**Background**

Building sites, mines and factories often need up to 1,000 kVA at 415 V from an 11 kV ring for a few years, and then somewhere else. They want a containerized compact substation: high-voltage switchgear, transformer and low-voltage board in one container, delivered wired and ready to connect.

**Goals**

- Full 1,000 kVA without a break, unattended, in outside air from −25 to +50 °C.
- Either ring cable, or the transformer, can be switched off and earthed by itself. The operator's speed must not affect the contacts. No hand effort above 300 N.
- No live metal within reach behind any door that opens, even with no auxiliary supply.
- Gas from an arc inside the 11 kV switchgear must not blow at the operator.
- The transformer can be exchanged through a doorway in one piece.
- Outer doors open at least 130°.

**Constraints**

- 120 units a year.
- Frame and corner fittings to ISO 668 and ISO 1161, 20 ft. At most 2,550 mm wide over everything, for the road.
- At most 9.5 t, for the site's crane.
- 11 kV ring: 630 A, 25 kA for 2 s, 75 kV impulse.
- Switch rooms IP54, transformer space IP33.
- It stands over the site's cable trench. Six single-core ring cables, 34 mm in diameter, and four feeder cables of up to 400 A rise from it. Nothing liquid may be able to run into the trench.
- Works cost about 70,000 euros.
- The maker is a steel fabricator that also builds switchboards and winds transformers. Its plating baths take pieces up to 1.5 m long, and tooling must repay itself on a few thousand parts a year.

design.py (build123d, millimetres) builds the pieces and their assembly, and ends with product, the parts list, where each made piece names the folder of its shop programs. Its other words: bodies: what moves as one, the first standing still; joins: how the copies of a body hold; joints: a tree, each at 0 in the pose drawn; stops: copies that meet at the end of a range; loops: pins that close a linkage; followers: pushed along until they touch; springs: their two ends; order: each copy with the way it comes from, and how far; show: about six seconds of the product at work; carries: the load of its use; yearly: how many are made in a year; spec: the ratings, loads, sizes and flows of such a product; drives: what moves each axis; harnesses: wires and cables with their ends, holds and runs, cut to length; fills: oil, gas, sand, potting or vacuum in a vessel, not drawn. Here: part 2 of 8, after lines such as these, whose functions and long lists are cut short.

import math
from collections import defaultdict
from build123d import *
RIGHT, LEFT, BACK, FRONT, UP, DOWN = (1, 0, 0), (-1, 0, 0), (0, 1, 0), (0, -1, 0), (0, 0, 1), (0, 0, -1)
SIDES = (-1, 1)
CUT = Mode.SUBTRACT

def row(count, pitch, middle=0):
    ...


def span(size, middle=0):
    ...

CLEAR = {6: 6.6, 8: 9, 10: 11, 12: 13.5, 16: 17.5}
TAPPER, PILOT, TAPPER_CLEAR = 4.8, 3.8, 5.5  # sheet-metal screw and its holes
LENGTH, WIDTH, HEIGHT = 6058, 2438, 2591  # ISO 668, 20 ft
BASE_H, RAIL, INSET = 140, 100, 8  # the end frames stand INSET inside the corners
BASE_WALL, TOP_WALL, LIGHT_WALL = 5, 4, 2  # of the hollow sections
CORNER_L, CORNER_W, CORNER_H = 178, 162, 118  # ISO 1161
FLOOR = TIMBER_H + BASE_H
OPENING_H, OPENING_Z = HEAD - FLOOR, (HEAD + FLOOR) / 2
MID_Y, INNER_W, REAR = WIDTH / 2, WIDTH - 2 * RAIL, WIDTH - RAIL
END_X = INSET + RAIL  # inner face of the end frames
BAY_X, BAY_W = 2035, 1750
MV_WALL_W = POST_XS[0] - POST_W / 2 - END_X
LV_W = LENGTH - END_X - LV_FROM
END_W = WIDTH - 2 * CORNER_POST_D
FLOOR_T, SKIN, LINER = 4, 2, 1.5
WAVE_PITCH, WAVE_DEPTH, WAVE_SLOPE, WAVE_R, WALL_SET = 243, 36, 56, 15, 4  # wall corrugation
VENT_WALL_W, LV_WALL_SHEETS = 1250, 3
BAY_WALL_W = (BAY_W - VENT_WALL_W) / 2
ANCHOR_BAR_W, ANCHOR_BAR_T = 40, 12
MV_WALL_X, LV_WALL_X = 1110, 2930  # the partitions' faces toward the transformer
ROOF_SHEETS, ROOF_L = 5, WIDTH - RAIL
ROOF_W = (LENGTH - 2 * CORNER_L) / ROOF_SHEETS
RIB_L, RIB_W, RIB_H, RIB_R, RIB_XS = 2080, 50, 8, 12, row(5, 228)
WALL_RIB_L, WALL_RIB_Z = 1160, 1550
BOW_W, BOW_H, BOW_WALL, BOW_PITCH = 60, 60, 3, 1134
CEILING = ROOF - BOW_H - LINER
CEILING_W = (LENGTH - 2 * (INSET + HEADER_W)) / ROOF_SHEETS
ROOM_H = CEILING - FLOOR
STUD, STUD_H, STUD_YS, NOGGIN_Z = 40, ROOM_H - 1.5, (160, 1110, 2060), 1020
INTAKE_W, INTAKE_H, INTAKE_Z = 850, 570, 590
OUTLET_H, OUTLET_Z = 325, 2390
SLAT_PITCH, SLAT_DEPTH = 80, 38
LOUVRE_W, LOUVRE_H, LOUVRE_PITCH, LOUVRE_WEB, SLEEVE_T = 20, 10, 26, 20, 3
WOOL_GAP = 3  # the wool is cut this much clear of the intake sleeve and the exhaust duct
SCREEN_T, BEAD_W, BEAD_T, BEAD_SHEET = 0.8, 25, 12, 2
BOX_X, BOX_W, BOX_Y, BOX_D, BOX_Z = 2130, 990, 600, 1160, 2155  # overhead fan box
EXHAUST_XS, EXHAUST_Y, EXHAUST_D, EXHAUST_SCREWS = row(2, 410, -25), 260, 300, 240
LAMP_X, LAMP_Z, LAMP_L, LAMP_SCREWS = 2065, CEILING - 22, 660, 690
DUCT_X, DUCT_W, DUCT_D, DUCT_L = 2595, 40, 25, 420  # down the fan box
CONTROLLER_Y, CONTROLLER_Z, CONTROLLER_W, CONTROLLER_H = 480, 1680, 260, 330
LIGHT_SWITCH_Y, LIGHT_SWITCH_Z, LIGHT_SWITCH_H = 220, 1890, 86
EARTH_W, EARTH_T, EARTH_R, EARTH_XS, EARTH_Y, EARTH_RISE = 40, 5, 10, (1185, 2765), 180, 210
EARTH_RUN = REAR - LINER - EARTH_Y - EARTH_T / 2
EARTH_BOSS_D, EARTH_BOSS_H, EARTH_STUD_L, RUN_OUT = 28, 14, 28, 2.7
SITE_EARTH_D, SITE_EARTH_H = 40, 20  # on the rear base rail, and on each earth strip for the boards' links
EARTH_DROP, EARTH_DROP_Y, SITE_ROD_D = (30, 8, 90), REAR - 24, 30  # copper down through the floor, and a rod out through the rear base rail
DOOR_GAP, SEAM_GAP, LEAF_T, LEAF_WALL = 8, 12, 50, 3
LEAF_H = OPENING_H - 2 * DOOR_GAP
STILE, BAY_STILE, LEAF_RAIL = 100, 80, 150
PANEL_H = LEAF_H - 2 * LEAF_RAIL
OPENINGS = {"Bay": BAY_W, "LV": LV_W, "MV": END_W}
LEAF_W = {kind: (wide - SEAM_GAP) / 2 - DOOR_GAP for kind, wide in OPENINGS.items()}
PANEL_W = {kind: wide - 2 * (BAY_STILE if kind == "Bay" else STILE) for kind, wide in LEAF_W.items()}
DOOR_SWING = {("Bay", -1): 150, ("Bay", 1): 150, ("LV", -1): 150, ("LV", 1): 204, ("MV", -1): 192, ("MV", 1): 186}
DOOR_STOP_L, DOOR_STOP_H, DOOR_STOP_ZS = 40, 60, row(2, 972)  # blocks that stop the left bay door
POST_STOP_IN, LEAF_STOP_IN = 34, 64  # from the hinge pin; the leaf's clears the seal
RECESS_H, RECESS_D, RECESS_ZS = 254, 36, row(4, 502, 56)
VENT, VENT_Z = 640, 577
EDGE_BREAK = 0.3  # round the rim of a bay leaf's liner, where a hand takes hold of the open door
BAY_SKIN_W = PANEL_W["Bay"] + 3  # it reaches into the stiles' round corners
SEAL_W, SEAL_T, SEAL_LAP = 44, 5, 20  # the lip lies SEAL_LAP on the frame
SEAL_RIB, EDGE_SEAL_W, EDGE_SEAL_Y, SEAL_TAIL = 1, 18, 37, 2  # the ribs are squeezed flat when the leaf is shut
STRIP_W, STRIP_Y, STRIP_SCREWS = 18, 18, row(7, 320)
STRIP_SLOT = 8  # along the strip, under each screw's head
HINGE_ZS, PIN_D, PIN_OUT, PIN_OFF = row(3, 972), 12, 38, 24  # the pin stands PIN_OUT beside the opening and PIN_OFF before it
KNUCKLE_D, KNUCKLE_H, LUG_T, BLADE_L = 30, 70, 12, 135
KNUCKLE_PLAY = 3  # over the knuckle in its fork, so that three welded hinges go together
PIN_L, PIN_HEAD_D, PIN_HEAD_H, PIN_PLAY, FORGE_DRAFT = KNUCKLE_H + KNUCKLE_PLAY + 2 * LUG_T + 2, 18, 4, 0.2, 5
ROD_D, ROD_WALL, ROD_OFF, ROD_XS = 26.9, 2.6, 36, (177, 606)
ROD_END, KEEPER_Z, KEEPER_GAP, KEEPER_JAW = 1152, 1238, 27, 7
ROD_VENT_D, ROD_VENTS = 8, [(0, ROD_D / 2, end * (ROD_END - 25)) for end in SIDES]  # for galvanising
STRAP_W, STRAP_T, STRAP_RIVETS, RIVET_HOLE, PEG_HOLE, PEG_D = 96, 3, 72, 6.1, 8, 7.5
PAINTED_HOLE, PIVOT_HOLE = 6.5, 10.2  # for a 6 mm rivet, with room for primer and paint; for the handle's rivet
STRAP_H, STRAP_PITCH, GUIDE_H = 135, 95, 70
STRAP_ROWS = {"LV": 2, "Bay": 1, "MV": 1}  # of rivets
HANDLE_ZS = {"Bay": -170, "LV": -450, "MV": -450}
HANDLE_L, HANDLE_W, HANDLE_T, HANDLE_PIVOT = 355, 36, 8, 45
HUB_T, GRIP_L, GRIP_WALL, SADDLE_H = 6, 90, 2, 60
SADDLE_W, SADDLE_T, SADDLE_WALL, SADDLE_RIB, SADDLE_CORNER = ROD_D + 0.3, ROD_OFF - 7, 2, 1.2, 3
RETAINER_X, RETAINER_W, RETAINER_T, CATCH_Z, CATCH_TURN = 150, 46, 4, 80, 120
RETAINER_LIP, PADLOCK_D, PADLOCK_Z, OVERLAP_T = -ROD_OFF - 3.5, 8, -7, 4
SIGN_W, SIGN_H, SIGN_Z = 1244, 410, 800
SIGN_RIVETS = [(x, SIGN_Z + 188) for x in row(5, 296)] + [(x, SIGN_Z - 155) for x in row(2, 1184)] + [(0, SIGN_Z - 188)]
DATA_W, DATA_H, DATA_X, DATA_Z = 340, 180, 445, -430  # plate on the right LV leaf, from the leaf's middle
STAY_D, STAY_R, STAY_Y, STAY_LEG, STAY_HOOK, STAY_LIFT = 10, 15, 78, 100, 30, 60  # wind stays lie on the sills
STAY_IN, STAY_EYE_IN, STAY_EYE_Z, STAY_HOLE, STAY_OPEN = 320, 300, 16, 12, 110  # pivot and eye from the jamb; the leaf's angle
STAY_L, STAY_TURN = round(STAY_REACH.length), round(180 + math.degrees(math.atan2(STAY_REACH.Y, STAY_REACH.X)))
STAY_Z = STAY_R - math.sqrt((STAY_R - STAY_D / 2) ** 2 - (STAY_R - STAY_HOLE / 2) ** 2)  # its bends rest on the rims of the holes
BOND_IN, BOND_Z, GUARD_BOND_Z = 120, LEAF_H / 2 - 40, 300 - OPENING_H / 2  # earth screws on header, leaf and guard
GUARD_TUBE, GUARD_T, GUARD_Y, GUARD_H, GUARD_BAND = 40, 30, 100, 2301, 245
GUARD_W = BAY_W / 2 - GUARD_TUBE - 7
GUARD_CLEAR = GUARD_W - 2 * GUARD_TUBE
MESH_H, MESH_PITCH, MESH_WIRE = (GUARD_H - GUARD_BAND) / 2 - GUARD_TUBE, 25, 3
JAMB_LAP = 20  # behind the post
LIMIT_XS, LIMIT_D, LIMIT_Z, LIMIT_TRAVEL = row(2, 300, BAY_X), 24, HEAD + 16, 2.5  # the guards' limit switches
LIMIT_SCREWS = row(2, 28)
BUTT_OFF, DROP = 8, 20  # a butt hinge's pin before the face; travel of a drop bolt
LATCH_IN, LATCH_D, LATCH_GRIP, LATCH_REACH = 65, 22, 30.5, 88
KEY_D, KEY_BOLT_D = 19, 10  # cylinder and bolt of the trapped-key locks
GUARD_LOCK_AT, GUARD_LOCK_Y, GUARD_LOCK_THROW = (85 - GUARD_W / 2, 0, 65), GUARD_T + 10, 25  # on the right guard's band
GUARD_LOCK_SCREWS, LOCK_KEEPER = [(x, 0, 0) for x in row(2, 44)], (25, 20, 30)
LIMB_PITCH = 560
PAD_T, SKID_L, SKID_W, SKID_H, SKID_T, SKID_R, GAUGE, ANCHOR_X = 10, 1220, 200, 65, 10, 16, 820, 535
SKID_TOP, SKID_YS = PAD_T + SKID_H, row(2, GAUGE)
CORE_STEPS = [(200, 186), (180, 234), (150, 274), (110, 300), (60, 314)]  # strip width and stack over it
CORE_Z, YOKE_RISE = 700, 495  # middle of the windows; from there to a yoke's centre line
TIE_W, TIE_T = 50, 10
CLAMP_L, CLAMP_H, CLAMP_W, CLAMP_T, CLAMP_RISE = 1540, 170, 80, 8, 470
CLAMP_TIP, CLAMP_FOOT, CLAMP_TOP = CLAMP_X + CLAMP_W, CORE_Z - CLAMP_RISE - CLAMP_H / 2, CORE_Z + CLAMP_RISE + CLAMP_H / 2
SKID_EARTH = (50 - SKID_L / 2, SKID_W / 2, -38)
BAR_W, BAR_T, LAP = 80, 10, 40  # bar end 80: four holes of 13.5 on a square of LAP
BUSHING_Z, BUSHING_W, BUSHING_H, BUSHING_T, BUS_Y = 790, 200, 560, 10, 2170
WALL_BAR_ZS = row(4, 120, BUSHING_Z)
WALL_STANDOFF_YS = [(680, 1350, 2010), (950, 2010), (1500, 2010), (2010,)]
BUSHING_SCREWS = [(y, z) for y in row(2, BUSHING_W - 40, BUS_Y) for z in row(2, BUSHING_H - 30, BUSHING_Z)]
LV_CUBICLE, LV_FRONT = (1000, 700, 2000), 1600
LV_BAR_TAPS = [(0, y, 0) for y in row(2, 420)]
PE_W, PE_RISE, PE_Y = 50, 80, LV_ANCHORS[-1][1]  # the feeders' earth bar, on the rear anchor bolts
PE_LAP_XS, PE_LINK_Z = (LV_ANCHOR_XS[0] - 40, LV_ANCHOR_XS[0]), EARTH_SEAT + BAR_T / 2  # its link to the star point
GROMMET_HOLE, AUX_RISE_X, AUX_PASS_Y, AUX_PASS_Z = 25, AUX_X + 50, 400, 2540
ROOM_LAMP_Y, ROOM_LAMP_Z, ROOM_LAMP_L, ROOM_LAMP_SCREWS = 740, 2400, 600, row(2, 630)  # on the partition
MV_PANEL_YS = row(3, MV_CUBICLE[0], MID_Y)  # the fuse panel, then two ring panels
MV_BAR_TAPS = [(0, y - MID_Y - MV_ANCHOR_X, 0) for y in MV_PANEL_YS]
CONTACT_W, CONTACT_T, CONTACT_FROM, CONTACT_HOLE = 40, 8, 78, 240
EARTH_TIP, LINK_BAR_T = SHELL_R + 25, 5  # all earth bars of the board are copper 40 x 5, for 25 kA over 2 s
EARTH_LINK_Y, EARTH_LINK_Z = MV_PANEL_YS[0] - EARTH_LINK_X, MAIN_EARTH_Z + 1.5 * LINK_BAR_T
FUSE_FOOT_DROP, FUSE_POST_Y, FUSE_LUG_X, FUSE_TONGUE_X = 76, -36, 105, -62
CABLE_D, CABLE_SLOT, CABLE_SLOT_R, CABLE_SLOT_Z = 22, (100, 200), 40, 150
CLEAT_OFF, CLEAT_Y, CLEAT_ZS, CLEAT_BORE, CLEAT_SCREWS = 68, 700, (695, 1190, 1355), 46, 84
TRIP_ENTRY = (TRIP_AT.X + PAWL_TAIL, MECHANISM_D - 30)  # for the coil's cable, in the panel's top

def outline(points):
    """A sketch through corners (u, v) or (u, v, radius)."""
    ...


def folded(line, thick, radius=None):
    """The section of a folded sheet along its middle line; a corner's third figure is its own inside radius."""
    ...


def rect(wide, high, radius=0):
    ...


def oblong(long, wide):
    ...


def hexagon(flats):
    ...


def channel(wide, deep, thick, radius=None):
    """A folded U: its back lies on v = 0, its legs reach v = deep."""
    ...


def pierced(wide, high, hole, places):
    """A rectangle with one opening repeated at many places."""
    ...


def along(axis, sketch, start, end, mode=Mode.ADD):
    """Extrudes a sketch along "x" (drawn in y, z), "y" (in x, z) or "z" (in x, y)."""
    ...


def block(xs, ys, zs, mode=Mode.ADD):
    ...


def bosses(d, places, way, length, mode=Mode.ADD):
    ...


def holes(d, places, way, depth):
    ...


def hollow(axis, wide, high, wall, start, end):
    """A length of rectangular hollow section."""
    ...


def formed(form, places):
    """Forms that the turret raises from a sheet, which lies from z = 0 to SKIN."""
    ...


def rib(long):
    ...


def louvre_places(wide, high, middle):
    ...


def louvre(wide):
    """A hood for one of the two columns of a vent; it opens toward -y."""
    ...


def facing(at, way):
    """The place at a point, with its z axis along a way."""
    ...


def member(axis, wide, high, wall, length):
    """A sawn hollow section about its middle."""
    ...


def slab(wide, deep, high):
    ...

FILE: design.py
def anchor_bar(taps):
    """A tapped flat under the floor, for a row of cubicle bolts"""
    with BuildPart() as p:
        block(span(ANCHOR_BAR_W), (taps[0][1] - ANCHOR_BAR_W / 2, taps[-1][1] + ANCHOR_BAR_W / 2), (-ANCHOR_BAR_T, 0))
        holes(10, taps, DOWN, ANCHOR_BAR_T)
    return p.part


def make_mv_anchor_bar():
    return anchor_bar(MV_BAR_TAPS)


def make_lv_anchor_bar():
    return anchor_bar(LV_BAR_TAPS)


def corrugation(wide):
    """Upright corrugations that begin and end in a trough; the outside faces -y."""
    waves, crest = int(wide // WAVE_PITCH), WAVE_PITCH / 2 - WAVE_SLOPE
    outer, inner = WALL_SET + SKIN / 2, WALL_SET + WAVE_DEPTH - SKIN / 2
    wave = [(-crest / 2 - WAVE_SLOPE, inner), (-crest / 2, outer), (crest / 2, outer), (crest / 2 + WAVE_SLOPE, inner)]
    line = [(-wide / 2, inner), *[(x + u, v) for x in row(waves, WAVE_PITCH) for u, v in wave], (wide / 2, inner)]
    along("z", folded(line, SKIN, WAVE_R), *span(OPENING_H))


def wall_sheet(wide):
    with BuildPart() as p:
        corrugation(wide)
    return p.part


def rear_openings(middle_z, rim=0, gap=0):
    """Cuts the air intake, with a rim for its sleeve, and the outlet out of a layer of the bay's rear wall, as seen from outside."""
    for x, z, high, wall in ((0, INTAKE_Z, INTAKE_H, rim + gap), (BAY_X - BOX_X, OUTLET_Z, OUTLET_H, LINER + gap)):
        block(span(INTAKE_W + 2 * wall, x), span(2 * RAIL), span(high + 2 * wall, z - middle_z), CUT)


def make_mv_wall():
    return wall_sheet(MV_WALL_W)


def make_lv_wall():
    return wall_sheet(LV_W / LV_WALL_SHEETS)


def make_end_wall():
    return wall_sheet(END_W / 2)


def make_bay_wall():
    return wall_sheet(BAY_WALL_W)


def make_vent_wall():
    """The middle of the bay's rear wall, outside up: intake louvres, ribs and the outlet's opening"""
    hood, bead = louvre(INTAKE_W), rib(WALL_RIB_L)
    with BuildPart() as p:
        block(span(VENT_WALL_W), span(OPENING_H), (0, SKIN))
        block(span(INTAKE_W + 2 * LINER, BAY_X - BOX_X), span(OUTLET_H + 2 * LINER, OUTLET_Z - OPENING_Z), (0, SKIN), CUT)
        formed(hood, louvre_places(INTAKE_W, INTAKE_H, INTAKE_Z - OPENING_Z))
        formed(bead, [(x, WALL_RIB_Z - OPENING_Z) for x in RIB_XS])
    return p.part


def wool_slab(wide):
    return slab(wide - 4, RAIL - WALL_SET - WAVE_DEPTH, OPENING_H - 4)


def make_mv_wool():
    return wool_slab(MV_WALL_W)


def make_lv_wool():
    return wool_slab(LV_W)


def make_end_wool():
    return wool_slab(END_W)


def make_bay_wool():
    with BuildPart() as p:
        add(wool_slab(BAY_W))
        rear_openings(OPENING_Z, SLEEVE_T, WOOL_GAP)
    return p.part


def make_roof_wool():
    return slab(BOW_PITCH - BOW_W - 4, WIDTH - 2 * CORNER_W, BOW_H)


def make_mv_liner():
    return slab(MV_WALL_X - SKIN - END_X, LINER, OPENING_H)


def make_lv_liner():
    return slab(LENGTH - END_X - LV_WALL_X - SKIN, LINER, OPENING_H)


def make_end_liner():
    return slab(END_W + 60, LINER, OPENING_H)


def bead_screws(wide, high):
    """Where the bead round an opening is screwed on."""
    return [(0, z) for z in row(2, high + BEAD_W)] + [(x, 0) for x in row(2, wide + BEAD_W)]


def make_bay_liner():
    with BuildPart() as p:
        block((BAY_X - LV_WALL_X, BAY_X - MV_WALL_X), span(LINER), (0, ROOM_H))
        rear_openings(FLOOR)
        holes(PILOT, [(x, -LINER, z + INTAKE_Z - FLOOR) for x, z in bead_screws(INTAKE_W, INTAKE_H)], BACK, 2 * LINER)
    return p.part


def make_roof_sheet():
    bead = rib(RIB_L)
    with BuildPart() as p:
        block(span(ROOF_W), span(ROOF_L), (0, SKIN))
        formed(bead, [(x, 0) for x in RIB_XS])
    return p.part


def make_ceiling():
    return slab(CEILING_W, INNER_W, LINER)


def cleat_screws():
    """(y, z) of the screws of the MV cables' cleats."""
    return [(y, z) for y in row(2, CLEAT_SCREWS, CLEAT_Y) for z in CLEAT_ZS]


def make_mv_partition():
    with BuildPart() as p:
        block((-SKIN, 0), (RAIL, REAR), (0, ROOM_H))
        along("x", Pos(MV_PANEL_YS[0] - FUSE_LUG_X, CABLE_SLOT_Z) * rect(*CABLE_SLOT, CABLE_SLOT_R), -SKIN, 0, CUT)
        holes(GROMMET_HOLE, [(0, MV_PANEL_YS[0] - TRIP_ENTRY[0], AUX_PASS_Z - FLOOR)], LEFT, SKIN)
        block((-SKIN, 0), span(CONTACT_W + 2, EARTH_LINK_Y), span(LINK_BAR_T + 2, EARTH_LINK_Z), CUT)
        holes(PILOT, [(0, y, z - FLOOR) for y, z in cleat_screws()], LEFT, SKIN)
    return p.part


def wall_unit_screws():
    """(y, z) of the screws of the controller and the light switch."""
    return [(y, z) for y, middle, high in ((CONTROLLER_Y, CONTROLLER_Z, CONTROLLER_H), (LIGHT_SWITCH_Y, LIGHT_SWITCH_Z, LIGHT_SWITCH_H))
            for z in row(2, high + 24, middle)]


def make_lv_partition():
    with BuildPart() as p:
        block((0, SKIN), (RAIL, REAR), (0, ROOM_H))
        along("x", Pos(BUS_Y, BUSHING_Z - FLOOR) * rect(BUSHING_W - 80, BUSHING_H - 80, 10), 0, SKIN, CUT)  # one window for all four bars
        holes(GROMMET_HOLE, [(0, AUX_PASS_Y, AUX_PASS_Z - FLOOR)], RIGHT, SKIN)
        block((0, SKIN), span(PE_W + 2, LV_FRONT + PE_Y), span(BAR_T + 2, PE_LINK_Z), CUT)
        holes(PILOT, [(0, y, z - FLOOR) for y, z in wall_unit_screws() + BUSHING_SCREWS], RIGHT, SKIN)
        holes(CLEAR[10], [(0, y, z - FLOOR) for ys, z in zip(WALL_STANDOFF_YS, WALL_BAR_ZS) for y in ys], RIGHT, SKIN)
        holes(PILOT, [(0, ROOM_LAMP_Y + y, ROOM_LAMP_Z - FLOOR) for y in ROOM_LAMP_SCREWS], RIGHT, SKIN)
    return p.part


def make_wall_stud():
    return member("z", STUD, STUD, LIGHT_WALL, STUD_H)


def make_noggin():
    return member("y", STUD, STUD, LIGHT_WALL, STUD_YS[1] - STUD_YS[0] - STUD)


def make_intake_sleeve():
    """A hoop of flat bar that lines the opening through the wool, with its seam in the middle of the top"""
    with BuildPart() as p:
        along("y", folded(sleeve_line(), SLEEVE_T, 2 * SLEEVE_T), WALL_SET + WAVE_DEPTH, RAIL)
    return p.part


def sleeve_line():
    x, z = (INTAKE_W + SLEEVE_T) / 2, (INTAKE_H + SLEEVE_T) / 2
    return [(0.5, z), (x, z), (x, -z), (-x, -z), (-x, z), (-0.5, z)]


def make_exhaust_duct():
    """The lower half; the upper one is the same piece turned over"""
    half = OUTLET_H / 2 + LINER
    with BuildPart() as p:
        along("y", Pos(0, -half) * channel(INTAKE_W + 2 * LINER, half, LINER), 0, WIDTH - BOX_Y - BOX_D)
    return p.part


def make_rear_slat():
    """A louvre blade that rises toward the inside."""
    half = SLAT_PITCH / 2 - 1
    with BuildPart() as p:
        along("x", folded([(4, -half), (4, 14 - half), (4 + SLAT_DEPTH, half - 14), (4 + SLAT_DEPTH, half)], SKIN), *span(INTAKE_W))
    return p.part


def make_outlet_guard():
    """Keeps fingers, wires and birds out of the fan box; the meshes of its gauze are drawn as rows of slits"""
    gaps = [(x, z) for x in row(3, INTAKE_W / 3 - 3) for z in row(OUTLET_H // 10, 10)]
    with BuildPart() as p:
        for high, start, end in ((8, -2, 0), (2, -2 - SCREEN_T, -2)):
            along("y", pierced(INTAKE_W + 20, OUTLET_H + 20, rect(INTAKE_W / 3 - 6, high), gaps), start, end)
    return p.part


def screen(wide, high):
    """Woven insect gauze; its meshes are drawn as rows of slits"""
    slits = [(x, z) for x in row(4, wide / 4) for z in row(high // 16, 16)]
    with BuildPart() as p:
        along("y", pierced(wide + 2 * BEAD_W, high + 2 * BEAD_W, rect(wide / 4 - 4, 2.5), slits), 0, SCREEN_T)
        holes(TAPPER_CLEAR, [(x, 0, z) for x, z in bead_screws(wide, high)], BACK, SCREEN_T)
    return p.part


def make_rear_screen():
    return screen(INTAKE_W, INTAKE_H)


def bead(wide, high):
    """The frame that holds a screen: a face with both rims folded down onto the gauze."""
    t, face = BEAD_SHEET, BEAD_T - BEAD_SHEET / 2
    with BuildPart() as p:
        block(span(wide + 2 * BEAD_W - 4 * t), (BEAD_T - t, BEAD_T), span(high + 2 * BEAD_W - 4 * t))
        block(span(wide + 4 * t), (0, BEAD_T), span(high + 4 * t), CUT)
        for side in SIDES:
            for rim, inward, longer in ((t / 2, 1, -4 * t), (BEAD_W - t / 2, -1, 2 * BEAD_W - 6 * t)):
                line = [(rim, 0), (rim, face), (rim + 4 * t * inward, face)]
                along("z", folded([(side * (wide / 2 + u), v) for u, v in line], t), *span(high + longer))
                along("x", folded([(v, side * (high / 2 + u)) for u, v in line], t), *span(wide + longer - 2 * BEAD_T * (inward > 0)))
        holes(TAPPER_CLEAR, [(x, 0, z) for x, z in bead_screws(wide, high)], BACK, BEAD_T)
    return p.part


def make_rear_bead():
    return bead(INTAKE_W, INTAKE_H)


def make_fan_box():
    """Front, floor and back of the overhead box, from its lower front edge."""
    with BuildPart() as p:
        along("x", Pos(BOX_D / 2, 0) * channel(BOX_D, CEILING - BOX_Z, LINER), *span(BOX_W - 2 * LINER))
        holes(EXHAUST_D + 1, [(x, EXHAUST_Y, 0) for x in EXHAUST_XS], UP, LINER)
        holes(PILOT, [(u, v, 0) for x in EXHAUST_XS for u in row(2, EXHAUST_SCREWS, x) for v in row(2, EXHAUST_SCREWS, EXHAUST_Y)], UP, LINER)
        holes(PILOT, [(x, 0, LAMP_Z - BOX_Z) for x in row(2, LAMP_SCREWS, LAMP_X - BOX_X)], BACK, LINER)
        block(span(INTAKE_W - 10), span(10, BOX_D), span(OUTLET_H - 10, OUTLET_Z - BOX_Z), CUT)
    return p.part


def make_fan_box_end():
    return slab(LINER, BOX_D, CEILING - BOX_Z)


def make_exhaust_fan_case():
    with BuildPart() as p:
        bosses(EXHAUST_D + 60, [(0, 0, 0)], DOWN, 2)
        bosses(EXHAUST_D, [(0, 0, 0)], UP, 90)
        Hole(EXHAUST_D / 2 - 2)
        for d in range(276, 100, -24):  # wire guard
            bosses(d, [(0, 0, 0)], DOWN, 2)
            holes(d - 6, [(0, 0, 0)], DOWN, 2)
        with PolarLocations(0, 2, angular_range=180):
            Box(EXHAUST_D, 10, 2, align=(Align.CENTER, Align.CENTER, Align.MAX))
        bosses(92, [(0, 0, -12)], UP, 42)
        bosses(12, [(0, 0, 30)], UP, 40)
        holes(TAPPER_CLEAR, [(x, y, 0) for x in row(2, EXHAUST_SCREWS) for y in row(2, EXHAUST_SCREWS)], DOWN, 2)
    return p.part


def make_exhaust_fan_rotor():
    with BuildPart() as p:
        bosses(92, [(0, 0, 30.2)], UP, 50)
        with Locations([Rot(0, 0, 72 * i) * Pos(85, 0, 55) * Rot(30, 0, 0) for i in range(5)]):
            Box(110, 70, 1.5)
        holes(12.1, [(0, 0, 30)], UP, 40.2)
    return p.part


def make_lamp():
    """A sealed batten on the front of the fan box."""
    with BuildPart() as p:
        along("z", Pos(0, -52) * rect(LAMP_L, 100, 20), -20, 20)
        along("x", outline([(-96, -20), (-96, -68, 30), (-8, -68, 30), (-8, -20)]), *span(LAMP_L - 24))
        for x in row(2, 360):  # cover clips
            block(span(24, x), (-105, -90), (-32, 6))
        block(span(LAMP_SCREWS + 20), (-2, 0), span(30))
        holes(TAPPER_CLEAR, [(x, 0, 0) for x in row(2, LAMP_SCREWS)], FRONT, 2)
    return p.part


def make_cable_duct():
    return member("z", DUCT_W, DUCT_D, LINER, DUCT_L)


def wall_case(wide, high, deep):
    along("x", rect(wide, high, 6), -deep, 0)
    block((-2, 0), span(30), span(high + 44))
    holes(TAPPER_CLEAR, [(0, 0, z) for z in row(2, high + 24)], LEFT, 2)


def make_room_lamp():
    """Lights the aisle of the LV room"""
    with BuildPart() as p:
        along("y", outline([(0, -25), (60, -25, 20), (60, 25, 20), (0, 25)]), *span(ROOM_LAMP_L))
        block((0, 2), span(ROOM_LAMP_L + 56), span(26))
        holes(TAPPER_CLEAR, [(0, y, 0) for y in ROOM_LAMP_SCREWS], RIGHT, 2)
    return p.part


def make_controller():
    with BuildPart() as p:
        wall_case(CONTROLLER_W, CONTROLLER_H, 85)
        block((-85, -83), span(140), (40, 110), CUT)  # display
        bosses(16, [(-85, y, -20) for y in row(4, 40)], LEFT, 2)
    return p.part


def make_light_switch():
    with BuildPart() as p:
        wall_case(LIGHT_SWITCH_H, LIGHT_SWITCH_H, 70)
        block((-75, -70), span(40), span(50))
    return p.part


def make_threshold():
    return slab(BAY_W - 2 * GUARD_TUBE, RAIL - 10, SKIN)


def earth_strip_line():
    return [(0, EARTH_T / 2), (EARTH_RUN, EARTH_T / 2), (EARTH_RUN, EARTH_RISE)]


def make_earth_strip():
    """Runs along the floor and turns up at the rear wall."""
    with BuildPart() as p:
        along("x", folded(earth_strip_line(), EARTH_T, EARTH_R), *span(EARTH_W))
    return p.part


def make_earth_tie():
    return slab(EARTH_XS[1] - EARTH_XS[0] - EARTH_W, EARTH_W, EARTH_T)


def make_earth_stud():
    """Takes a lug M12 on its shoulder."""
    with BuildPart() as p:
        bosses(EARTH_BOSS_D, [(0, 0, 0)], UP, EARTH_BOSS_H)
        bosses(12, [(0, 0, EARTH_BOSS_H)], UP, EARTH_STUD_L)
        chamfer(p.edges().sort_by(Axis.Z)[-1], 1.2)
    return p.part


def make_earth_boss():
    """Left bare on top, for the boards' earth links."""
    with BuildPart() as p:
        bosses(SITE_EARTH_D, [(0, 0, 0)], UP, SITE_EARTH_H)
        Hole(6)
    return p.part


def make_site_earth():
    """Left bare outside, for the lug M12 of the site's earth; its rod leads in through the base rail."""
    with BuildPart() as p:
        bosses(SITE_EARTH_D, [(0, 0, 0)], UP, SITE_EARTH_H)
        bosses(SITE_ROD_D, [(0, 0, 0)], DOWN, WIDTH - EARTH_DROP_Y - EARTH_DROP[1] / 2)
        holes(12, [(0, 0, SITE_EARTH_H)], DOWN, SITE_EARTH_H + 5)
    return p.part


def make_earth_drop():
    """From an earth strip down through the floor to the site earth's rod"""
    return slab(*EARTH_DROP)


# ---------------------------------------------------------------- doors
def rod_xs(kind):
    return ROD_XS if kind == "LV" else ROD_XS[:1]


def leaf_middle(kind):
    return (SEAM_GAP + LEAF_W[kind]) / 2


def strap_holes(x, zs):
    """(diameter, x, z) of a strap's rivet holes, and of the hole for its saddle's peg."""
    return [(PAINTED_HOLE, u, z) for u in row(2, STRAP_RIVETS, x) for z in zs] + [(PEG_HOLE, x, 0)]


def rail_holes(kind):
    return [hole for x in rod_xs(kind) for hole in strap_holes(x - leaf_middle(kind), row(STRAP_ROWS[kind], STRAP_PITCH))]


def skin_holes(kind, side):
    """Holes in a leaf's skin for the middle guides, the handle retainers and the sign plate."""
    found = [(PAINTED_HOLE, x, z) for x, z in SIGN_RIVETS if kind == "LV"]
    for x in rod_xs(kind):
        found += strap_holes(side * (x - leaf_middle(kind)), [0])
        found += [(PAINTED_HOLE, side * (x + RETAINER_X - leaf_middle(kind)), HANDLE_ZS[kind] + z) for z in (0, CATCH_Z)]
    return found


def stile_tap():
    return [(0, LEAF_T / 2, BOND_Z)]


def make_door_stile():
    with BuildPart() as p:
        hollow("z", STILE, LEAF_T, LEAF_WALL, *span(LEAF_H))
        holes(6, stile_tap(), FRONT, LEAF_WALL)
    return p.part


def make_bay_stile():
    return member("z", BAY_STILE, LEAF_T, LEAF_WALL, LEAF_H)


def strip_taps():
    return [(-BAY_STILE / 2, STRIP_Y - LEAF_T / 2, z) for z in STRIP_SCREWS]


def make_bay_meeting_stile():
    with BuildPart() as p:
        add(make_bay_stile())
        holes(5, strip_taps(), RIGHT, LEAF_WALL)
    return p.part


def door_rail(kind):
    with BuildPart() as p:
        hollow("x", LEAF_T, LEAF_RAIL, LEAF_WALL, *span(PANEL_W[kind]))
        for d, x, z in rail_holes(kind):
            holes(d, [(x, -LEAF_T / 2, z)], BACK, LEAF_WALL)
    return p.part


def make_bay_door_rail():
    return door_rail("Bay")


def make_lv_door_rail():
    return door_rail("LV")


def make_mv_door_rail():
    return door_rail("MV")


def ribbed_panel(kind):
    face, floor = SKIN / 2, RECESS_D + SKIN / 2
    recess = [(face, -RECESS_H / 2), (floor, RECESS_D - RECESS_H / 2), (floor, RECESS_H / 2 - RECESS_D), (face, RECESS_H / 2)]
    with BuildPart() as p:
        line = [(face, -PANEL_H / 2), *[(y, z + v) for z in RECESS_ZS for y, v in recess], (face, PANEL_H / 2)]
        along("x", folded(line, SKIN, 4 * SKIN), *span(PANEL_W[kind]))
    return p.part


def ribbed_skin(kind, side):
    with BuildPart() as p:
        add(ribbed_panel(kind))
        for d, x, z in skin_holes(kind, side):
            holes(d, [(x, 0, z)], BACK, SKIN)
    return p.part


def make_lv_skin_right():
    return ribbed_skin("LV", 1)


def make_lv_skin_left():
    return ribbed_skin("LV", -1)


def make_mv_skin_right():
    return ribbed_skin("MV", 1)


def make_mv_skin_left():
    return ribbed_skin("MV", -1)


def tray(long, high, deep, thick):
    """A channel along x with its back on y = 0."""
    along("x", Rot(0, 0, -90) * channel(high, deep, thick), *span(long))


def bay_skin(side):
    """A bay leaf's panel with its two fields of louvres, outside up"""
    hood = louvre(VENT)
    with BuildPart() as p:
        block(span(BAY_SKIN_W), span(PANEL_H), (0, SKIN))
        for d, x, y in skin_holes("Bay", side):
            holes(d, [(x, y, 0)], UP, SKIN)
        formed(hood, [at for end in SIDES for at in louvre_places(VENT, VENT, end * VENT_Z)])
    return p.part


def make_bay_skin_right():
    return bay_skin(1)


def make_bay_skin_left():
    return bay_skin(-1)


def door_wool(kind):
    """Fills the leaf behind its rivets, and is pressed thin behind the recesses"""
    with BuildPart() as p:
        block(span(PANEL_W[kind] - 4), (8, LEAF_T), span(PANEL_H - 4))
        for z in RECESS_ZS:
            block(span(PANEL_W[kind]), (0, RECESS_D + SKIN), span(RECESS_H, z), CUT)
    return p.part


def make_lv_door_wool():
    return door_wool("LV")


def make_mv_door_wool():
    return door_wool("MV")


def bay_door_liner_blank():
    with BuildPart() as p:
        Box(LEAF_W["Bay"], LINER, LEAF_H)
        for middle in (-VENT_Z, VENT_Z):
            block(span(VENT), span(LINER), span(VENT, middle), CUT)
            holes(PILOT, [(x, -LINER, z + middle) for x, z in bead_screws(VENT, VENT)], BACK, 2 * LINER)
    return p.part


def make_bay_door_liner():
    with BuildPart() as p:
        add(bay_door_liner_blank())
        chamfer([edge for face in p.faces().filter_by(Plane.XZ) for edge in face.outer_wire().edges()], EDGE_BREAK)
    return p.part


def door_liner(kind):
    with BuildPart() as p:
        Box(LEAF_W[kind], LINER, LEAF_H)
        holes(CLEAR[6], [((LEAF_W[kind] - STILE) / 2, -LINER, BOND_Z)], BACK, 2 * LINER)
    return p.part


def make_lv_door_liner():
    return door_liner("LV")


def make_mv_door_liner():
    return door_liner("MV")


def make_door_screen():
    return screen(VENT, VENT)


def make_door_bead():
    return bead(VENT, VENT)


def make_sign_plate():
    with BuildPart() as p:
        along("y", rect(SIGN_W, SIGN_H, 4), -SKIN, 0)
        holes(PAINTED_HOLE, [(x, 0, z - SIGN_Z) for x, z in SIGN_RIVETS], FRONT, SKIN)
    return p.part


def make_data_plate():
    with BuildPart() as p:
        along("y", rect(DATA_W, DATA_H, 4), -1, 0)
    return p.part


def make_overlap_plate():
    """On the right leaf; it reaches over the seal and keeps the left leaf shut."""
    y = -OVERLAP_T / 2
    with BuildPart() as p:
        along("z", folded([(-24, y - SEAL_T), (26, y - SEAL_T), (48, y), (84, y)], OVERLAP_T), *span(102))
    return p.part


def seal_section():
    """The foot (-u) is glued on the leaf's face v = 0; two ribs under the lip press on the frame."""
    u = SEAL_W / 2
    ribs = [(u - inset + du, v) for inset in (4, 11) for du, v in ((2, 0), (0.8, SEAL_RIB), (-0.8, SEAL_RIB), (-2, 0))]
    return [(-u, 0), (-u, 1 - SEAL_T), (1 - u, -SEAL_T), (u - 1, -SEAL_T), (u, 1 - SEAL_T), (u, 0), *ribs]


def profile(section, long):
    """A length of extrusion along z."""
    with BuildPart() as p:
        along("z", outline(section), *span(long))
    return p.part


def make_upright_seal():
    return profile(seal_section(), OPENING_H + 2 * SEAL_LAP)


def cross_seal(kind):
    return profile(seal_section(), OPENINGS[kind] / 2 + SEAL_LAP - 1.5 * SEAL_W)


def make_bay_cross_seal():
    return cross_seal("Bay")


def make_lv_cross_seal():
    return cross_seal("LV")


def make_mv_cross_seal():
    return cross_seal("MV")


def edge_seal_section():
    """On the right leaf's edge u = 0: a baffle in the gap between the leaves, and its flat tail."""
    (front, back), tip, tail = span(EDGE_SEAL_W, EDGE_SEAL_Y), 2 - SEAM_GAP, STRIP_Y - STRIP_W / 2
    return [(0, tail), (0, back), (tip + 2, back), (tip, back - 2), (tip, front + 2), (tip + 2, front), (-SEAL_TAIL, front), (-SEAL_TAIL, tail)]


def make_edge_seal():
    return profile(edge_seal_section(), LEAF_H)


def make_bay_edge_seal():
    with BuildPart() as p:
        add(make_edge_seal())
        holes(TAPPER_CLEAR, [(0, STRIP_Y, z) for z in STRIP_SCREWS], LEFT, SEAL_TAIL)
    return p.part


def make_seal_strip():
    with BuildPart() as p:
        block((-LINER, 0), span(STRIP_W), span(LEAF_H))
        for z in STRIP_SCREWS:
            along("x", Pos(0, z) * Rot(0, 0, 90) * oblong(STRIP_SLOT, TAPPER_CLEAR), -LINER, 0, CUT)
    return p.part


def stay_line():
    return [(0, -STAY_LEG), (0, STAY_Z), (-STAY_L, STAY_Z), (-STAY_L, -STAY_HOOK)]

def make_door_stay():
    """Turns on its long leg in the sill; its hook is lifted from the sill into the eye of the open leaf"""
    with BuildPart() as p:
        with BuildLine(Plane.XZ):
            FilletPolyline(*stay_line(), radius=STAY_R)
        with BuildSketch(Plane.XY.offset(-STAY_LEG)):
            Circle(STAY_D / 2)
        sweep()
    return p.part


def make_stay_eye():
    foot = LEAF_T + LINER - STAY_Y
    with BuildPart() as p:
        along("z", outline([(-35, foot), (35, foot), (16, 18, 12), (-16, 18, 12)]), 0, RETAINER_T)
        Hole(STAY_HOLE / 2)
    return p.part


def blade_underside():
    """From the knuckle over the seal to the end of the pad."""
    pad = PIN_OUT - SEAL_LAP + SEAL_W + 4
    return [(0, KNUCKLE_D / 2), (8 - pad, KNUCKLE_D / 2, 5), (-pad, PIN_OFF, 3), (-BLADE_L - 5, PIN_OFF)]


def forged_blade():
    """As it leaves the dies, with stock on both ends of the knuckle."""
    r, half, slope = KNUCKLE_D / 2, KNUCKLE_H / 2 + 4.5, math.tan(math.radians(FORGE_DRAFT))
    flank = KNUCKLE_H / 2 - 0.5
    plan = [(r + 5, half), (-r - 2, half, 6), (-r - 10, flank, 6), (-50, flank, 100), (-BLADE_L, 23, 12)]
    with BuildSketch() as side:
        add(outline([*blade_underside(), (-BLADE_L - 5, PIN_OFF - 10), (-62, 3, 100), (0, -2)]))
        Circle(r)
        fillet([v for v in side.vertices() if v.Y < 0], 8)
    with BuildPart() as p:
        along("z", side.sketch, -half - 1, half + 1)
        extrude(Plane.XZ.offset(-PIN_OFF) * outline(plan + [(x, -z, *rest) for x, z, *rest in plan[::-1]]), PIN_OFF + r + 1, taper=FORGE_DRAFT,
                mode=Mode.INTERSECT)
        for end in SIDES:  # the draft of the lower die
            split(bisect_by=Plane((r, 0, end * (half - PIN_OFF * slope)), z_dir=(2 * slope, slope, end)), keep=Keep.BOTTOM)
    return p.part


def make_hinge_blade():
    """Drawn about its pin, for a right leaf."""
    with BuildPart() as p:
        add(forged_blade())
        block(span(3 * BLADE_L), span(3 * PIN_OFF), span(KNUCKLE_H), Mode.INTERSECT)
        Hole(PIN_D / 2)
    return p.part


def cast_lug():
    r, low, high = KNUCKLE_D / 2, -KNUCKLE_H / 2, KNUCKLE_H / 2 + KNUCKLE_PLAY
    with BuildPart() as p:
        block((-r, r), (0, PIN_OFF), (low - LUG_T, high + LUG_T))
        bosses(KNUCKLE_D, [(0, 0, low - LUG_T)], UP, high - low + 2 * LUG_T)
        fillet([e for f in p.faces().filter_by(Plane.XY) for e in f.edges() if e.center().Y < PIN_OFF], 1.5)
        along("x", outline([(-r, low), (r + 2, low, 1.5), (r + 2, high, 1.5), (-r, high)]), -r, r, CUT)
    return p.part


def make_hinge_lug():
    """The fork on the post; the blade's knuckle rests on its lower jaw."""
    with BuildPart() as p:
        add(cast_lug())
        Hole(PIN_D / 2)
    return p.part


def make_hinge_pin():
    with BuildPart() as p:
        bosses(PIN_D - PIN_PLAY, [(0, 0, 0)], DOWN, PIN_L)
        chamfer(p.edges().sort_by(Axis.Z)[0], 1)
        bosses(PIN_HEAD_D, [(0, 0, 0)], UP, PIN_HEAD_H)
    return p.part


def door_stop(start):
    """Drawn from the hinge pin, on the face that carries it. It ends in the plane halfway between the post and the open leaf."""
    end, rise = start + DOOR_STOP_L, math.tan(math.radians(90 - DOOR_SWING["Bay", -1] / 2))
    with BuildPart() as p:
        along("z", outline([(start, 0), (end, 0), (end, -PIN_OFF - end * rise), (start, -PIN_OFF - start * rise)]), *span(DOOR_STOP_H))
    return p.part


def make_post_stop():
    return door_stop(POST_STOP_IN)


def make_leaf_stop():
    return door_stop(LEAF_STOP_IN)


def make_lock_rod():
    with BuildPart() as p:
        Cylinder(ROD_D / 2, 2 * ROD_END)
        Hole(ROD_D / 2 - ROD_WALL)
        holes(ROD_VENT_D, ROD_VENTS, FRONT, ROD_D / 2)
    return p.part


def make_lock_cam():
    """From the rod's end; its finger (-x) hooks behind the keeper, its heel (+x) lies between the keeper's jaws."""
    middle = KEEPER_Z - ROD_END
    with BuildPart() as p:
        bosses(22, [(0, 0, 0)], UP, middle + 26)
        fillet(p.edges().sort_by(Axis.Z)[-1], 6)
        bosses(34, [(0, 0, 0)], UP, 22)
        bosses(ROD_D - 2 * ROD_WALL - 0.8, [(0, 0, 0)], DOWN, 20)
        fillet(p.edges().filter_by_position(Axis.Z, 0, 0).sort_by(SortBy.LENGTH)[0], 0.6)
        along("z", Pos(1, 0) * oblong(58, 14), *span(24, middle))
        fillet(p.edges().filter_by(GeomType.CIRCLE).filter_by_position(Axis.Z, 22, 22), 2.5)
    return p.part


def make_cam_keeper():
    """On the rail's face, from the rod's centre line."""
    hook = ROD_OFF + 7.3
    with BuildPart() as p:
        along("y", Pos(-15, 0) * oblong(150, 46), -6, 0)
        along("z", outline([(-72, -6), (-46, -hook - 10, 6), (-15, -hook - 10, 2), (-15, -hook - 3, 2), (-20, -hook, 2), (-31, -hook, 3), (-31, -6)]),
              *span(30))
        for z in row(2, KEEPER_GAP + KEEPER_JAW):
            along("z", outline([(16, -6), (16, -ROD_OFF - 4, 3), (30, -ROD_OFF - 4, 3), (42, -6)]), *span(KEEPER_JAW, z))
        roots = p.faces().filter_by(Plane.XZ).filter_by_position(Axis.Y, -6, -6)[0].inner_wires()
        fillet([edge for root in roots for edge in root.edges()], 1)
    return p.part


def pressed_strap(high):
    bore = ROD_D / 2 + 0.25
    leg = bore + STRAP_T / 2
    with BuildSketch() as section:
        with Locations((0, -ROD_OFF)):
            Circle(bore + STRAP_T)
            Circle(bore, mode=CUT)
            Rectangle(STRAP_W, ROD_OFF, align=(Align.CENTER, Align.MIN), mode=CUT)
        for side in SIDES:
            add(folded([(side * STRAP_W / 2, -STRAP_T / 2), (side * leg, -STRAP_T / 2), (side * leg, -ROD_OFF)], STRAP_T, 2 * STRAP_T))
    with BuildPart() as p:
        along("z", section.sketch, *span(high))
    return p.part


def strap_rivets(rows):
    return [(x, 0, z) for x in row(2, STRAP_RIVETS) for z in row(rows, STRAP_PITCH)]


def strap(high, rows):
    with BuildPart() as p:
        add(pressed_strap(high))
        along("y", rect(STRAP_W, high, 8), -60, 0, Mode.INTERSECT)
        holes(RIVET_HOLE, strap_rivets(rows), FRONT, STRAP_T)
    return p.part


def make_rod_strap():
    return strap(STRAP_H, STRAP_ROWS["LV"])


def make_rod_bracket():
    return strap(STRAP_H, STRAP_ROWS["Bay"])


def make_rod_guide():
    return strap(GUIDE_H, 1)


def saddle_pocket():
    """The hollow on one side of the saddle's rib and boss, with its corners and its floor rounded."""
    wide, long = (SADDLE_W - SADDLE_RIB) / 2 - SADDLE_WALL, SADDLE_H - 2 * SADDLE_WALL
    with BuildPart() as p:
        with BuildSketch(Plane.XZ) as mouth:
            with Locations(((SADDLE_RIB + wide) / 2, 0)):
                Rectangle(wide, long)
            Circle(PEG_D / 2, mode=CUT)
            fillet(mouth.vertices(), SADDLE_CORNER)
        extrude(amount=SADDLE_T, taper=1)
        holes(SADDLE_W + 2 * SADDLE_WALL, [(0, -ROD_OFF, -SADDLE_H / 2)], UP, SADDLE_H)
        fillet(p.faces().filter_by(GeomType.CYLINDER).sort_by(SortBy.AREA)[-1].edges(), SADDLE_WALL / 2)
    return p.part


def make_rod_saddle():
    """The moulded half bearing under a strap, hollow toward the leaf, with a rib and a locating peg"""
    pocket = saddle_pocket()
    with BuildPart() as p:
        extrude(Plane.XZ * rect(SADDLE_W, SADDLE_H, SADDLE_CORNER + SADDLE_WALL), SADDLE_T, taper=1)
        holes(SADDLE_W, [(0, -ROD_OFF, -SADDLE_H / 2)], UP, SADDLE_H)
        add([pocket, pocket.mirror(Plane.YZ)], mode=CUT)
        bosses(PEG_D, [(0, 0, 0)], BACK, 3)
        with Locations(facing((0, 3, 0), FRONT)):
            Cone(2, 1.6, ROD_OFF + 3 - SADDLE_W / 2 - SADDLE_WALL, align=(Align.CENTER, Align.CENTER, Align.MIN), mode=CUT)
    return p.part


def make_handle_hub():
    with BuildPart() as p:
        along("y", outline([(ROD_D / 2, -24), (76, -18, 8), (76, 16, 8), (36, 44, 8), (ROD_D / 2, 44)]), *span(HUB_T))
        holes(PIVOT_HOLE, [(HANDLE_PIVOT, -HUB_T, 0)], BACK, 2 * HUB_T)
    return p.part


def make_lock_handle():
    """From its pivot."""
    tip = HANDLE_L - HANDLE_PIVOT - 2
    with BuildPart() as p:
        along("y", outline([(-20, -HANDLE_W / 2, 14), (tip, -HANDLE_W / 2, 4), (tip, HANDLE_W / 2, 4), (-20, HANDLE_W / 2, 14)]), *span(HANDLE_T))
        holes(PIVOT_HOLE, [(0, -HANDLE_T, 0)], BACK, 2 * HANDLE_T)
    return p.part


def make_handle_grip():
    with BuildPart() as p:
        along("x", rect(HANDLE_T + 2 * GRIP_WALL, HANDLE_W + 2 * GRIP_WALL, GRIP_WALL), -GRIP_L, 0)
        block((-GRIP_L, -GRIP_WALL), span(HANDLE_T), span(HANDLE_W), CUT)
    return p.part


def make_handle_retainer():
    """The cradle that the handle drops into; z = 0 is the handle's middle."""
    t, shelf = RETAINER_T, -(HANDLE_W + RETAINER_T) / 2
    with BuildPart() as p:
        along("x", folded([(-t / 2, CATCH_Z + RETAINER_W / 2), (-t / 2, shelf), (RETAINER_LIP, shelf), (RETAINER_LIP, 0)], t), *span(RETAINER_W))
        along("y", Pos(0, CATCH_Z / 2 - 30) * Rot(0, 0, 90) * oblong(CATCH_Z + 60 + RETAINER_W, RETAINER_W), -60, 0, Mode.INTERSECT)
        holes(RIVET_HOLE, [(0, 0, z) for z in (0, CATCH_Z)], FRONT, t)
        holes(PADLOCK_D, [(0, -ROD_OFF, PADLOCK_Z)], FRONT, 10)
    return p.part


def make_handle_catch():
    """Hangs from its pivot over the handle and the cradle's lip."""
    t, front, shelf = RETAINER_T, -ROD_OFF - 8, HANDLE_W / 2 + 8 - CATCH_Z
    with BuildPart() as p:
        along("x", folded([(-1.5 * t, 20), (-1.5 * t, shelf), (front, shelf), (front, -CATCH_Z - 40)], t), *span(40))
        along("y", Pos(0, -CATCH_Z / 2 - 10) * Rot(0, 0, 90) * oblong(CATCH_Z + 60, 40), -60, 0, Mode.INTERSECT)
        holes(6.2, [(0, 0, 0)], FRONT, 2 * t)
        holes(PADLOCK_D, [(0, -ROD_OFF, PADLOCK_Z - CATCH_Z)], FRONT, 20)
    return p.part


# ---------------------------------------------------------------- mesh guards, and hardware shared with the cubicles
def guard_upright(wide, wall, long):
    """With a pilot hole in its back for the earth screw."""
    with BuildPart() as p:
        hollow("z", wide, GUARD_T, wall, *span(long))
        holes(PILOT, [(0, GUARD_T / 2, GUARD_BOND_Z)], FRONT, wall)
    return p.part


def make_guard_jamb():
    return guard_upright(GUARD_TUBE + JAMB_LAP, LIGHT_WALL, OPENING_H)


def make_guard_hinge_stile():
    return guard_upright(GUARD_TUBE, LINER, GUARD_H)


def make_guard_stile():
    return member("z", GUARD_TUBE, GUARD_T, LINER, GUARD_H)


def make_guard_rail():
    return member("x", GUARD_T, GUARD_TUBE, LINER, GUARD_CLEAR)


def make_guard_band():
    with BuildPart() as p:
        tray(GUARD_CLEAR, GUARD_BAND, GUARD_T, SKIN)
    return p.part


def make_guard_latch_band():
    with BuildPart() as p:
        tray(GUARD_CLEAR, GUARD_BAND, GUARD_T, SKIN)
        holes(LATCH_D + 0.3, [(LATCH_IN - GUARD_W / 2, 0, 0)], BACK, SKIN)
        holes(KEY_D + 0.3, [GUARD_LOCK_AT], BACK, SKIN)
        holes(TAPPER_CLEAR, [Vector(GUARD_LOCK_AT) + at for at in GUARD_LOCK_SCREWS], BACK, SKIN)
    return p.part


def make_guard_mesh():
    """Welded wire mesh; the round wires are drawn square"""
    with BuildPart() as p:
        with Locations([(x, 0, 0) for x in row(int(GUARD_CLEAR // MESH_PITCH), MESH_PITCH)]):
            Box(MESH_WIRE, 2, MESH_H)
        with Locations([(0, 1.5, z) for z in row(int(MESH_H // MESH_PITCH), MESH_PITCH)]):
            Box(GUARD_CLEAR, 2, MESH_WIRE)
    return p.part


def make_limit_switch():
    """Behind the top rail; from the middle between its screws"""
    with BuildPart() as p:
        along("y", rect(44, 28, 3), 0, LIMIT_D)
        holes(4.5, [(x, 0, 0) for x in LIMIT_SCREWS], BACK, LIMIT_D)
        block(span(8.2), span(8.2, LIMIT_D / 2), (-14, 2 * LIMIT_TRAVEL), CUT)
    return p.part


def make_limit_plunger():
    """The shut guard's top rail lifts its rounded shoe."""
    z = OPENING_Z + GUARD_H / 2 - LIMIT_TRAVEL + 10 - LIMIT_Z
    with BuildPart() as p:
        bosses(20, [(-4, LIMIT_D / 2, z)], RIGHT, 8)
        split(bisect_by=Plane.XY.offset(z), keep=Keep.BOTTOM)
        block(span(8), span(8, LIMIT_D / 2), (z, 0))
    return p.part


def make_butt_hinge_fixed():
    with BuildPart() as p:
        block((-30, -2), (BUTT_OFF - 4, BUTT_OFF), span(80))
        Cylinder(7, 80)
        block((-8, 8), span(20), span(40.4), CUT)
        Cylinder(4, 80)
    return p.part


def make_butt_hinge_moving():
    with BuildPart() as p:
        block((8, 30), (BUTT_OFF - 4, BUTT_OFF), span(80))
        block((2, 8), (BUTT_OFF - 4, BUTT_OFF), span(40))
        Cylinder(7, 40)
        Hole(4.05)
    return p.part


def make_drop_bolt_case():
    """From the guard's lower edge, on the face y = 0."""
    with BuildPart() as p:
        block(span(30), (-3, 0), (10, 175))
        for z in (20, 85, 117, 165):
            block(span(20), (-24, -3), span(18, z))
        holes(10.2, [(0, -15, 0)], UP, 140)
    return p.part


def make_drop_bolt():
    with BuildPart() as p:
        bosses(10, [(0, -15, 6)], UP, 150)
        bosses(10, [(0, -8, 151)], FRONT, 36)
    return p.part


def make_bolt_keeper():
    with BuildPart() as p:
        along("z", rect(90, 28, 4), 0, 8)
        holes(11, [(x, 0, 0) for x in row(2, GUARD_TUBE + 6)], UP, 8)
    return p.part


def make_latch_body():
    """Quarter-turn latch: z = 0 on the door's face, +z outward."""
    with BuildPart() as p:
        bosses(30, [(0, 0, 0)], UP, 5)
        bosses(LATCH_D, [(0, 0, 0)], DOWN, LATCH_GRIP - 0.3)
        Hole(7.05)
    return p.part


def make_latch_knob():
    with BuildPart() as p:
        bosses(14, [(0, 0, 5.1)], DOWN, LATCH_GRIP + 5.1)
        bosses(22, [(0, 0, 5.1)], UP, 14)
        along("z", Rot(0, 0, 90) * oblong(70, 14), 19, 32)
        block(span(9), span(9), (-LATCH_GRIP - 3.5, -LATCH_GRIP))
        holes(6, [(0, 0, -LATCH_GRIP - 3.5)], UP, 16)
    return p.part


def make_latch_nut():
    with BuildPart() as p:
        along("z", hexagon(27), 0, 5)
        Hole(LATCH_D / 2)
    return p.part


def make_latch_tongue():
    with BuildPart() as p:
        along("z", Pos(6 - LATCH_REACH / 2, 0) * oblong(LATCH_REACH + 12, 24), -4, 0)
        block(span(9.2), span(9.2), (-4, 0), CUT)
    return p.part


def key_cylinders(xs):
    """They stand through the sheet before y = 0; each key is drawn fixed in its cylinder"""
    bosses(KEY_D, [(x, 0, 0) for x in xs], FRONT, 10)
    for x in xs:
        along("x", Pos(-20, 0) * rect(24, KEY_D - 1, 6), *span(2.5, x))


def make_guard_lock_case():
    """It keeps its key until the bolt stands in the other guard's keeper"""
    with BuildPart() as p:
        block(span(70), (0, GUARD_LOCK_Y + 8), span(40))
        key_cylinders([0])
        holes(5, GUARD_LOCK_SCREWS, BACK, 12)
        holes(KEY_BOLT_D + 0.2, [(30, GUARD_LOCK_Y - SKIN, 0)], LEFT, 70)
    return p.part


def make_guard_lock_bolt():
    with BuildPart() as p:
        bosses(KEY_BOLT_D, [(30, GUARD_LOCK_Y - SKIN, 0)], LEFT, 30 + GUARD_LOCK_AT[0] + GUARD_W / 2)
        chamfer(p.edges().sort_by(Axis.X)[0], 2)
    return p.part


def make_lock_keeper():
    with BuildPart() as p:
        Box(*LOCK_KEEPER)
        holes(KEY_BOLT_D + 2, [(-LOCK_KEEPER[0] / 2, 0, 0)], RIGHT, LOCK_KEEPER[0])
    return p.part


# ---------------------------------------------------------------- transformer
def make_skid_pad():
    with BuildPart() as p:
        block(span(140), span(SKID_W), (0, PAD_T))
        Hole(CLEAR[16] / 2)
    return p.part


def make_skid():
    with BuildPart() as p:
        along("x", Rot(0, 0, 180) * channel(SKID_W, SKID_H, SKID_T, SKID_R), *span(SKID_L))
        holes(CLEAR[16], [(side * ANCHOR_X, 0, 0) for side in SIDES], DOWN, SKID_T)
        holes(10, [SKID_EARTH], FRONT, SKID_T)
    return p.part


def make_skid_sleeve():
    """Takes the anchor bolt's pull inside the skid"""
    with BuildPart() as p:
        bosses(30, [(0, 0, 0)], UP, SKID_H - SKID_T)
        Hole(10)
    return p.part


def make_clamp_foot():
    with BuildPart() as p:
        block(span(50), span(100), (SKID_TOP - CLAMP_FOOT, 0))
        holes(12, [(0, 0, 0)], DOWN, 32)
    return p.part


def make_yoke_pad():
    with BuildPart() as p:
        block(span(200), span(120), (0, CORE_Z - YOKE_RISE - CORE_STEPS[0][0] / 2 - SKID_TOP))
    return p.part


def stacked(corners):
    """Stepped packets of mitred sheets; corners(h) is a sheet's outline for the half width h."""
    with BuildPart() as p:
        for wide, stack in CORE_STEPS:
            along("x", outline(corners(wide / 2)), *span(stack))
    return p.part


def make_yoke():
    y = LIMB_PITCH
    return stacked(lambda h: [(-y - h, -h), (y + h, -h), (y - h, h), (h, h), (0, 0), (-h, h), (h - y, h)])


def make_outer_limb():
    z = YOKE_RISE
    return stacked(lambda h: [(h, -z - h), (h, z + h), (-h, z - h), (-h, h - z)])


def make_middle_limb():
    z = YOKE_RISE
    return stacked(lambda h: [(0, -z), (h, h - z), (h, z - h), (0, z), (-h, z - h), (-h, h - z)])


def make_tie_plate():
    """Lies on a limb and draws the upper and lower clamps onto the coils."""
    with BuildPart() as p:
        Box(TIE_T, TIE_W, 2 * CLAMP_RISE + 110)
        holes(12, [(-TIE_T / 2, 0, end * CLAMP_RISE) for end in SIDES], RIGHT, TIE_T)
    return p.part
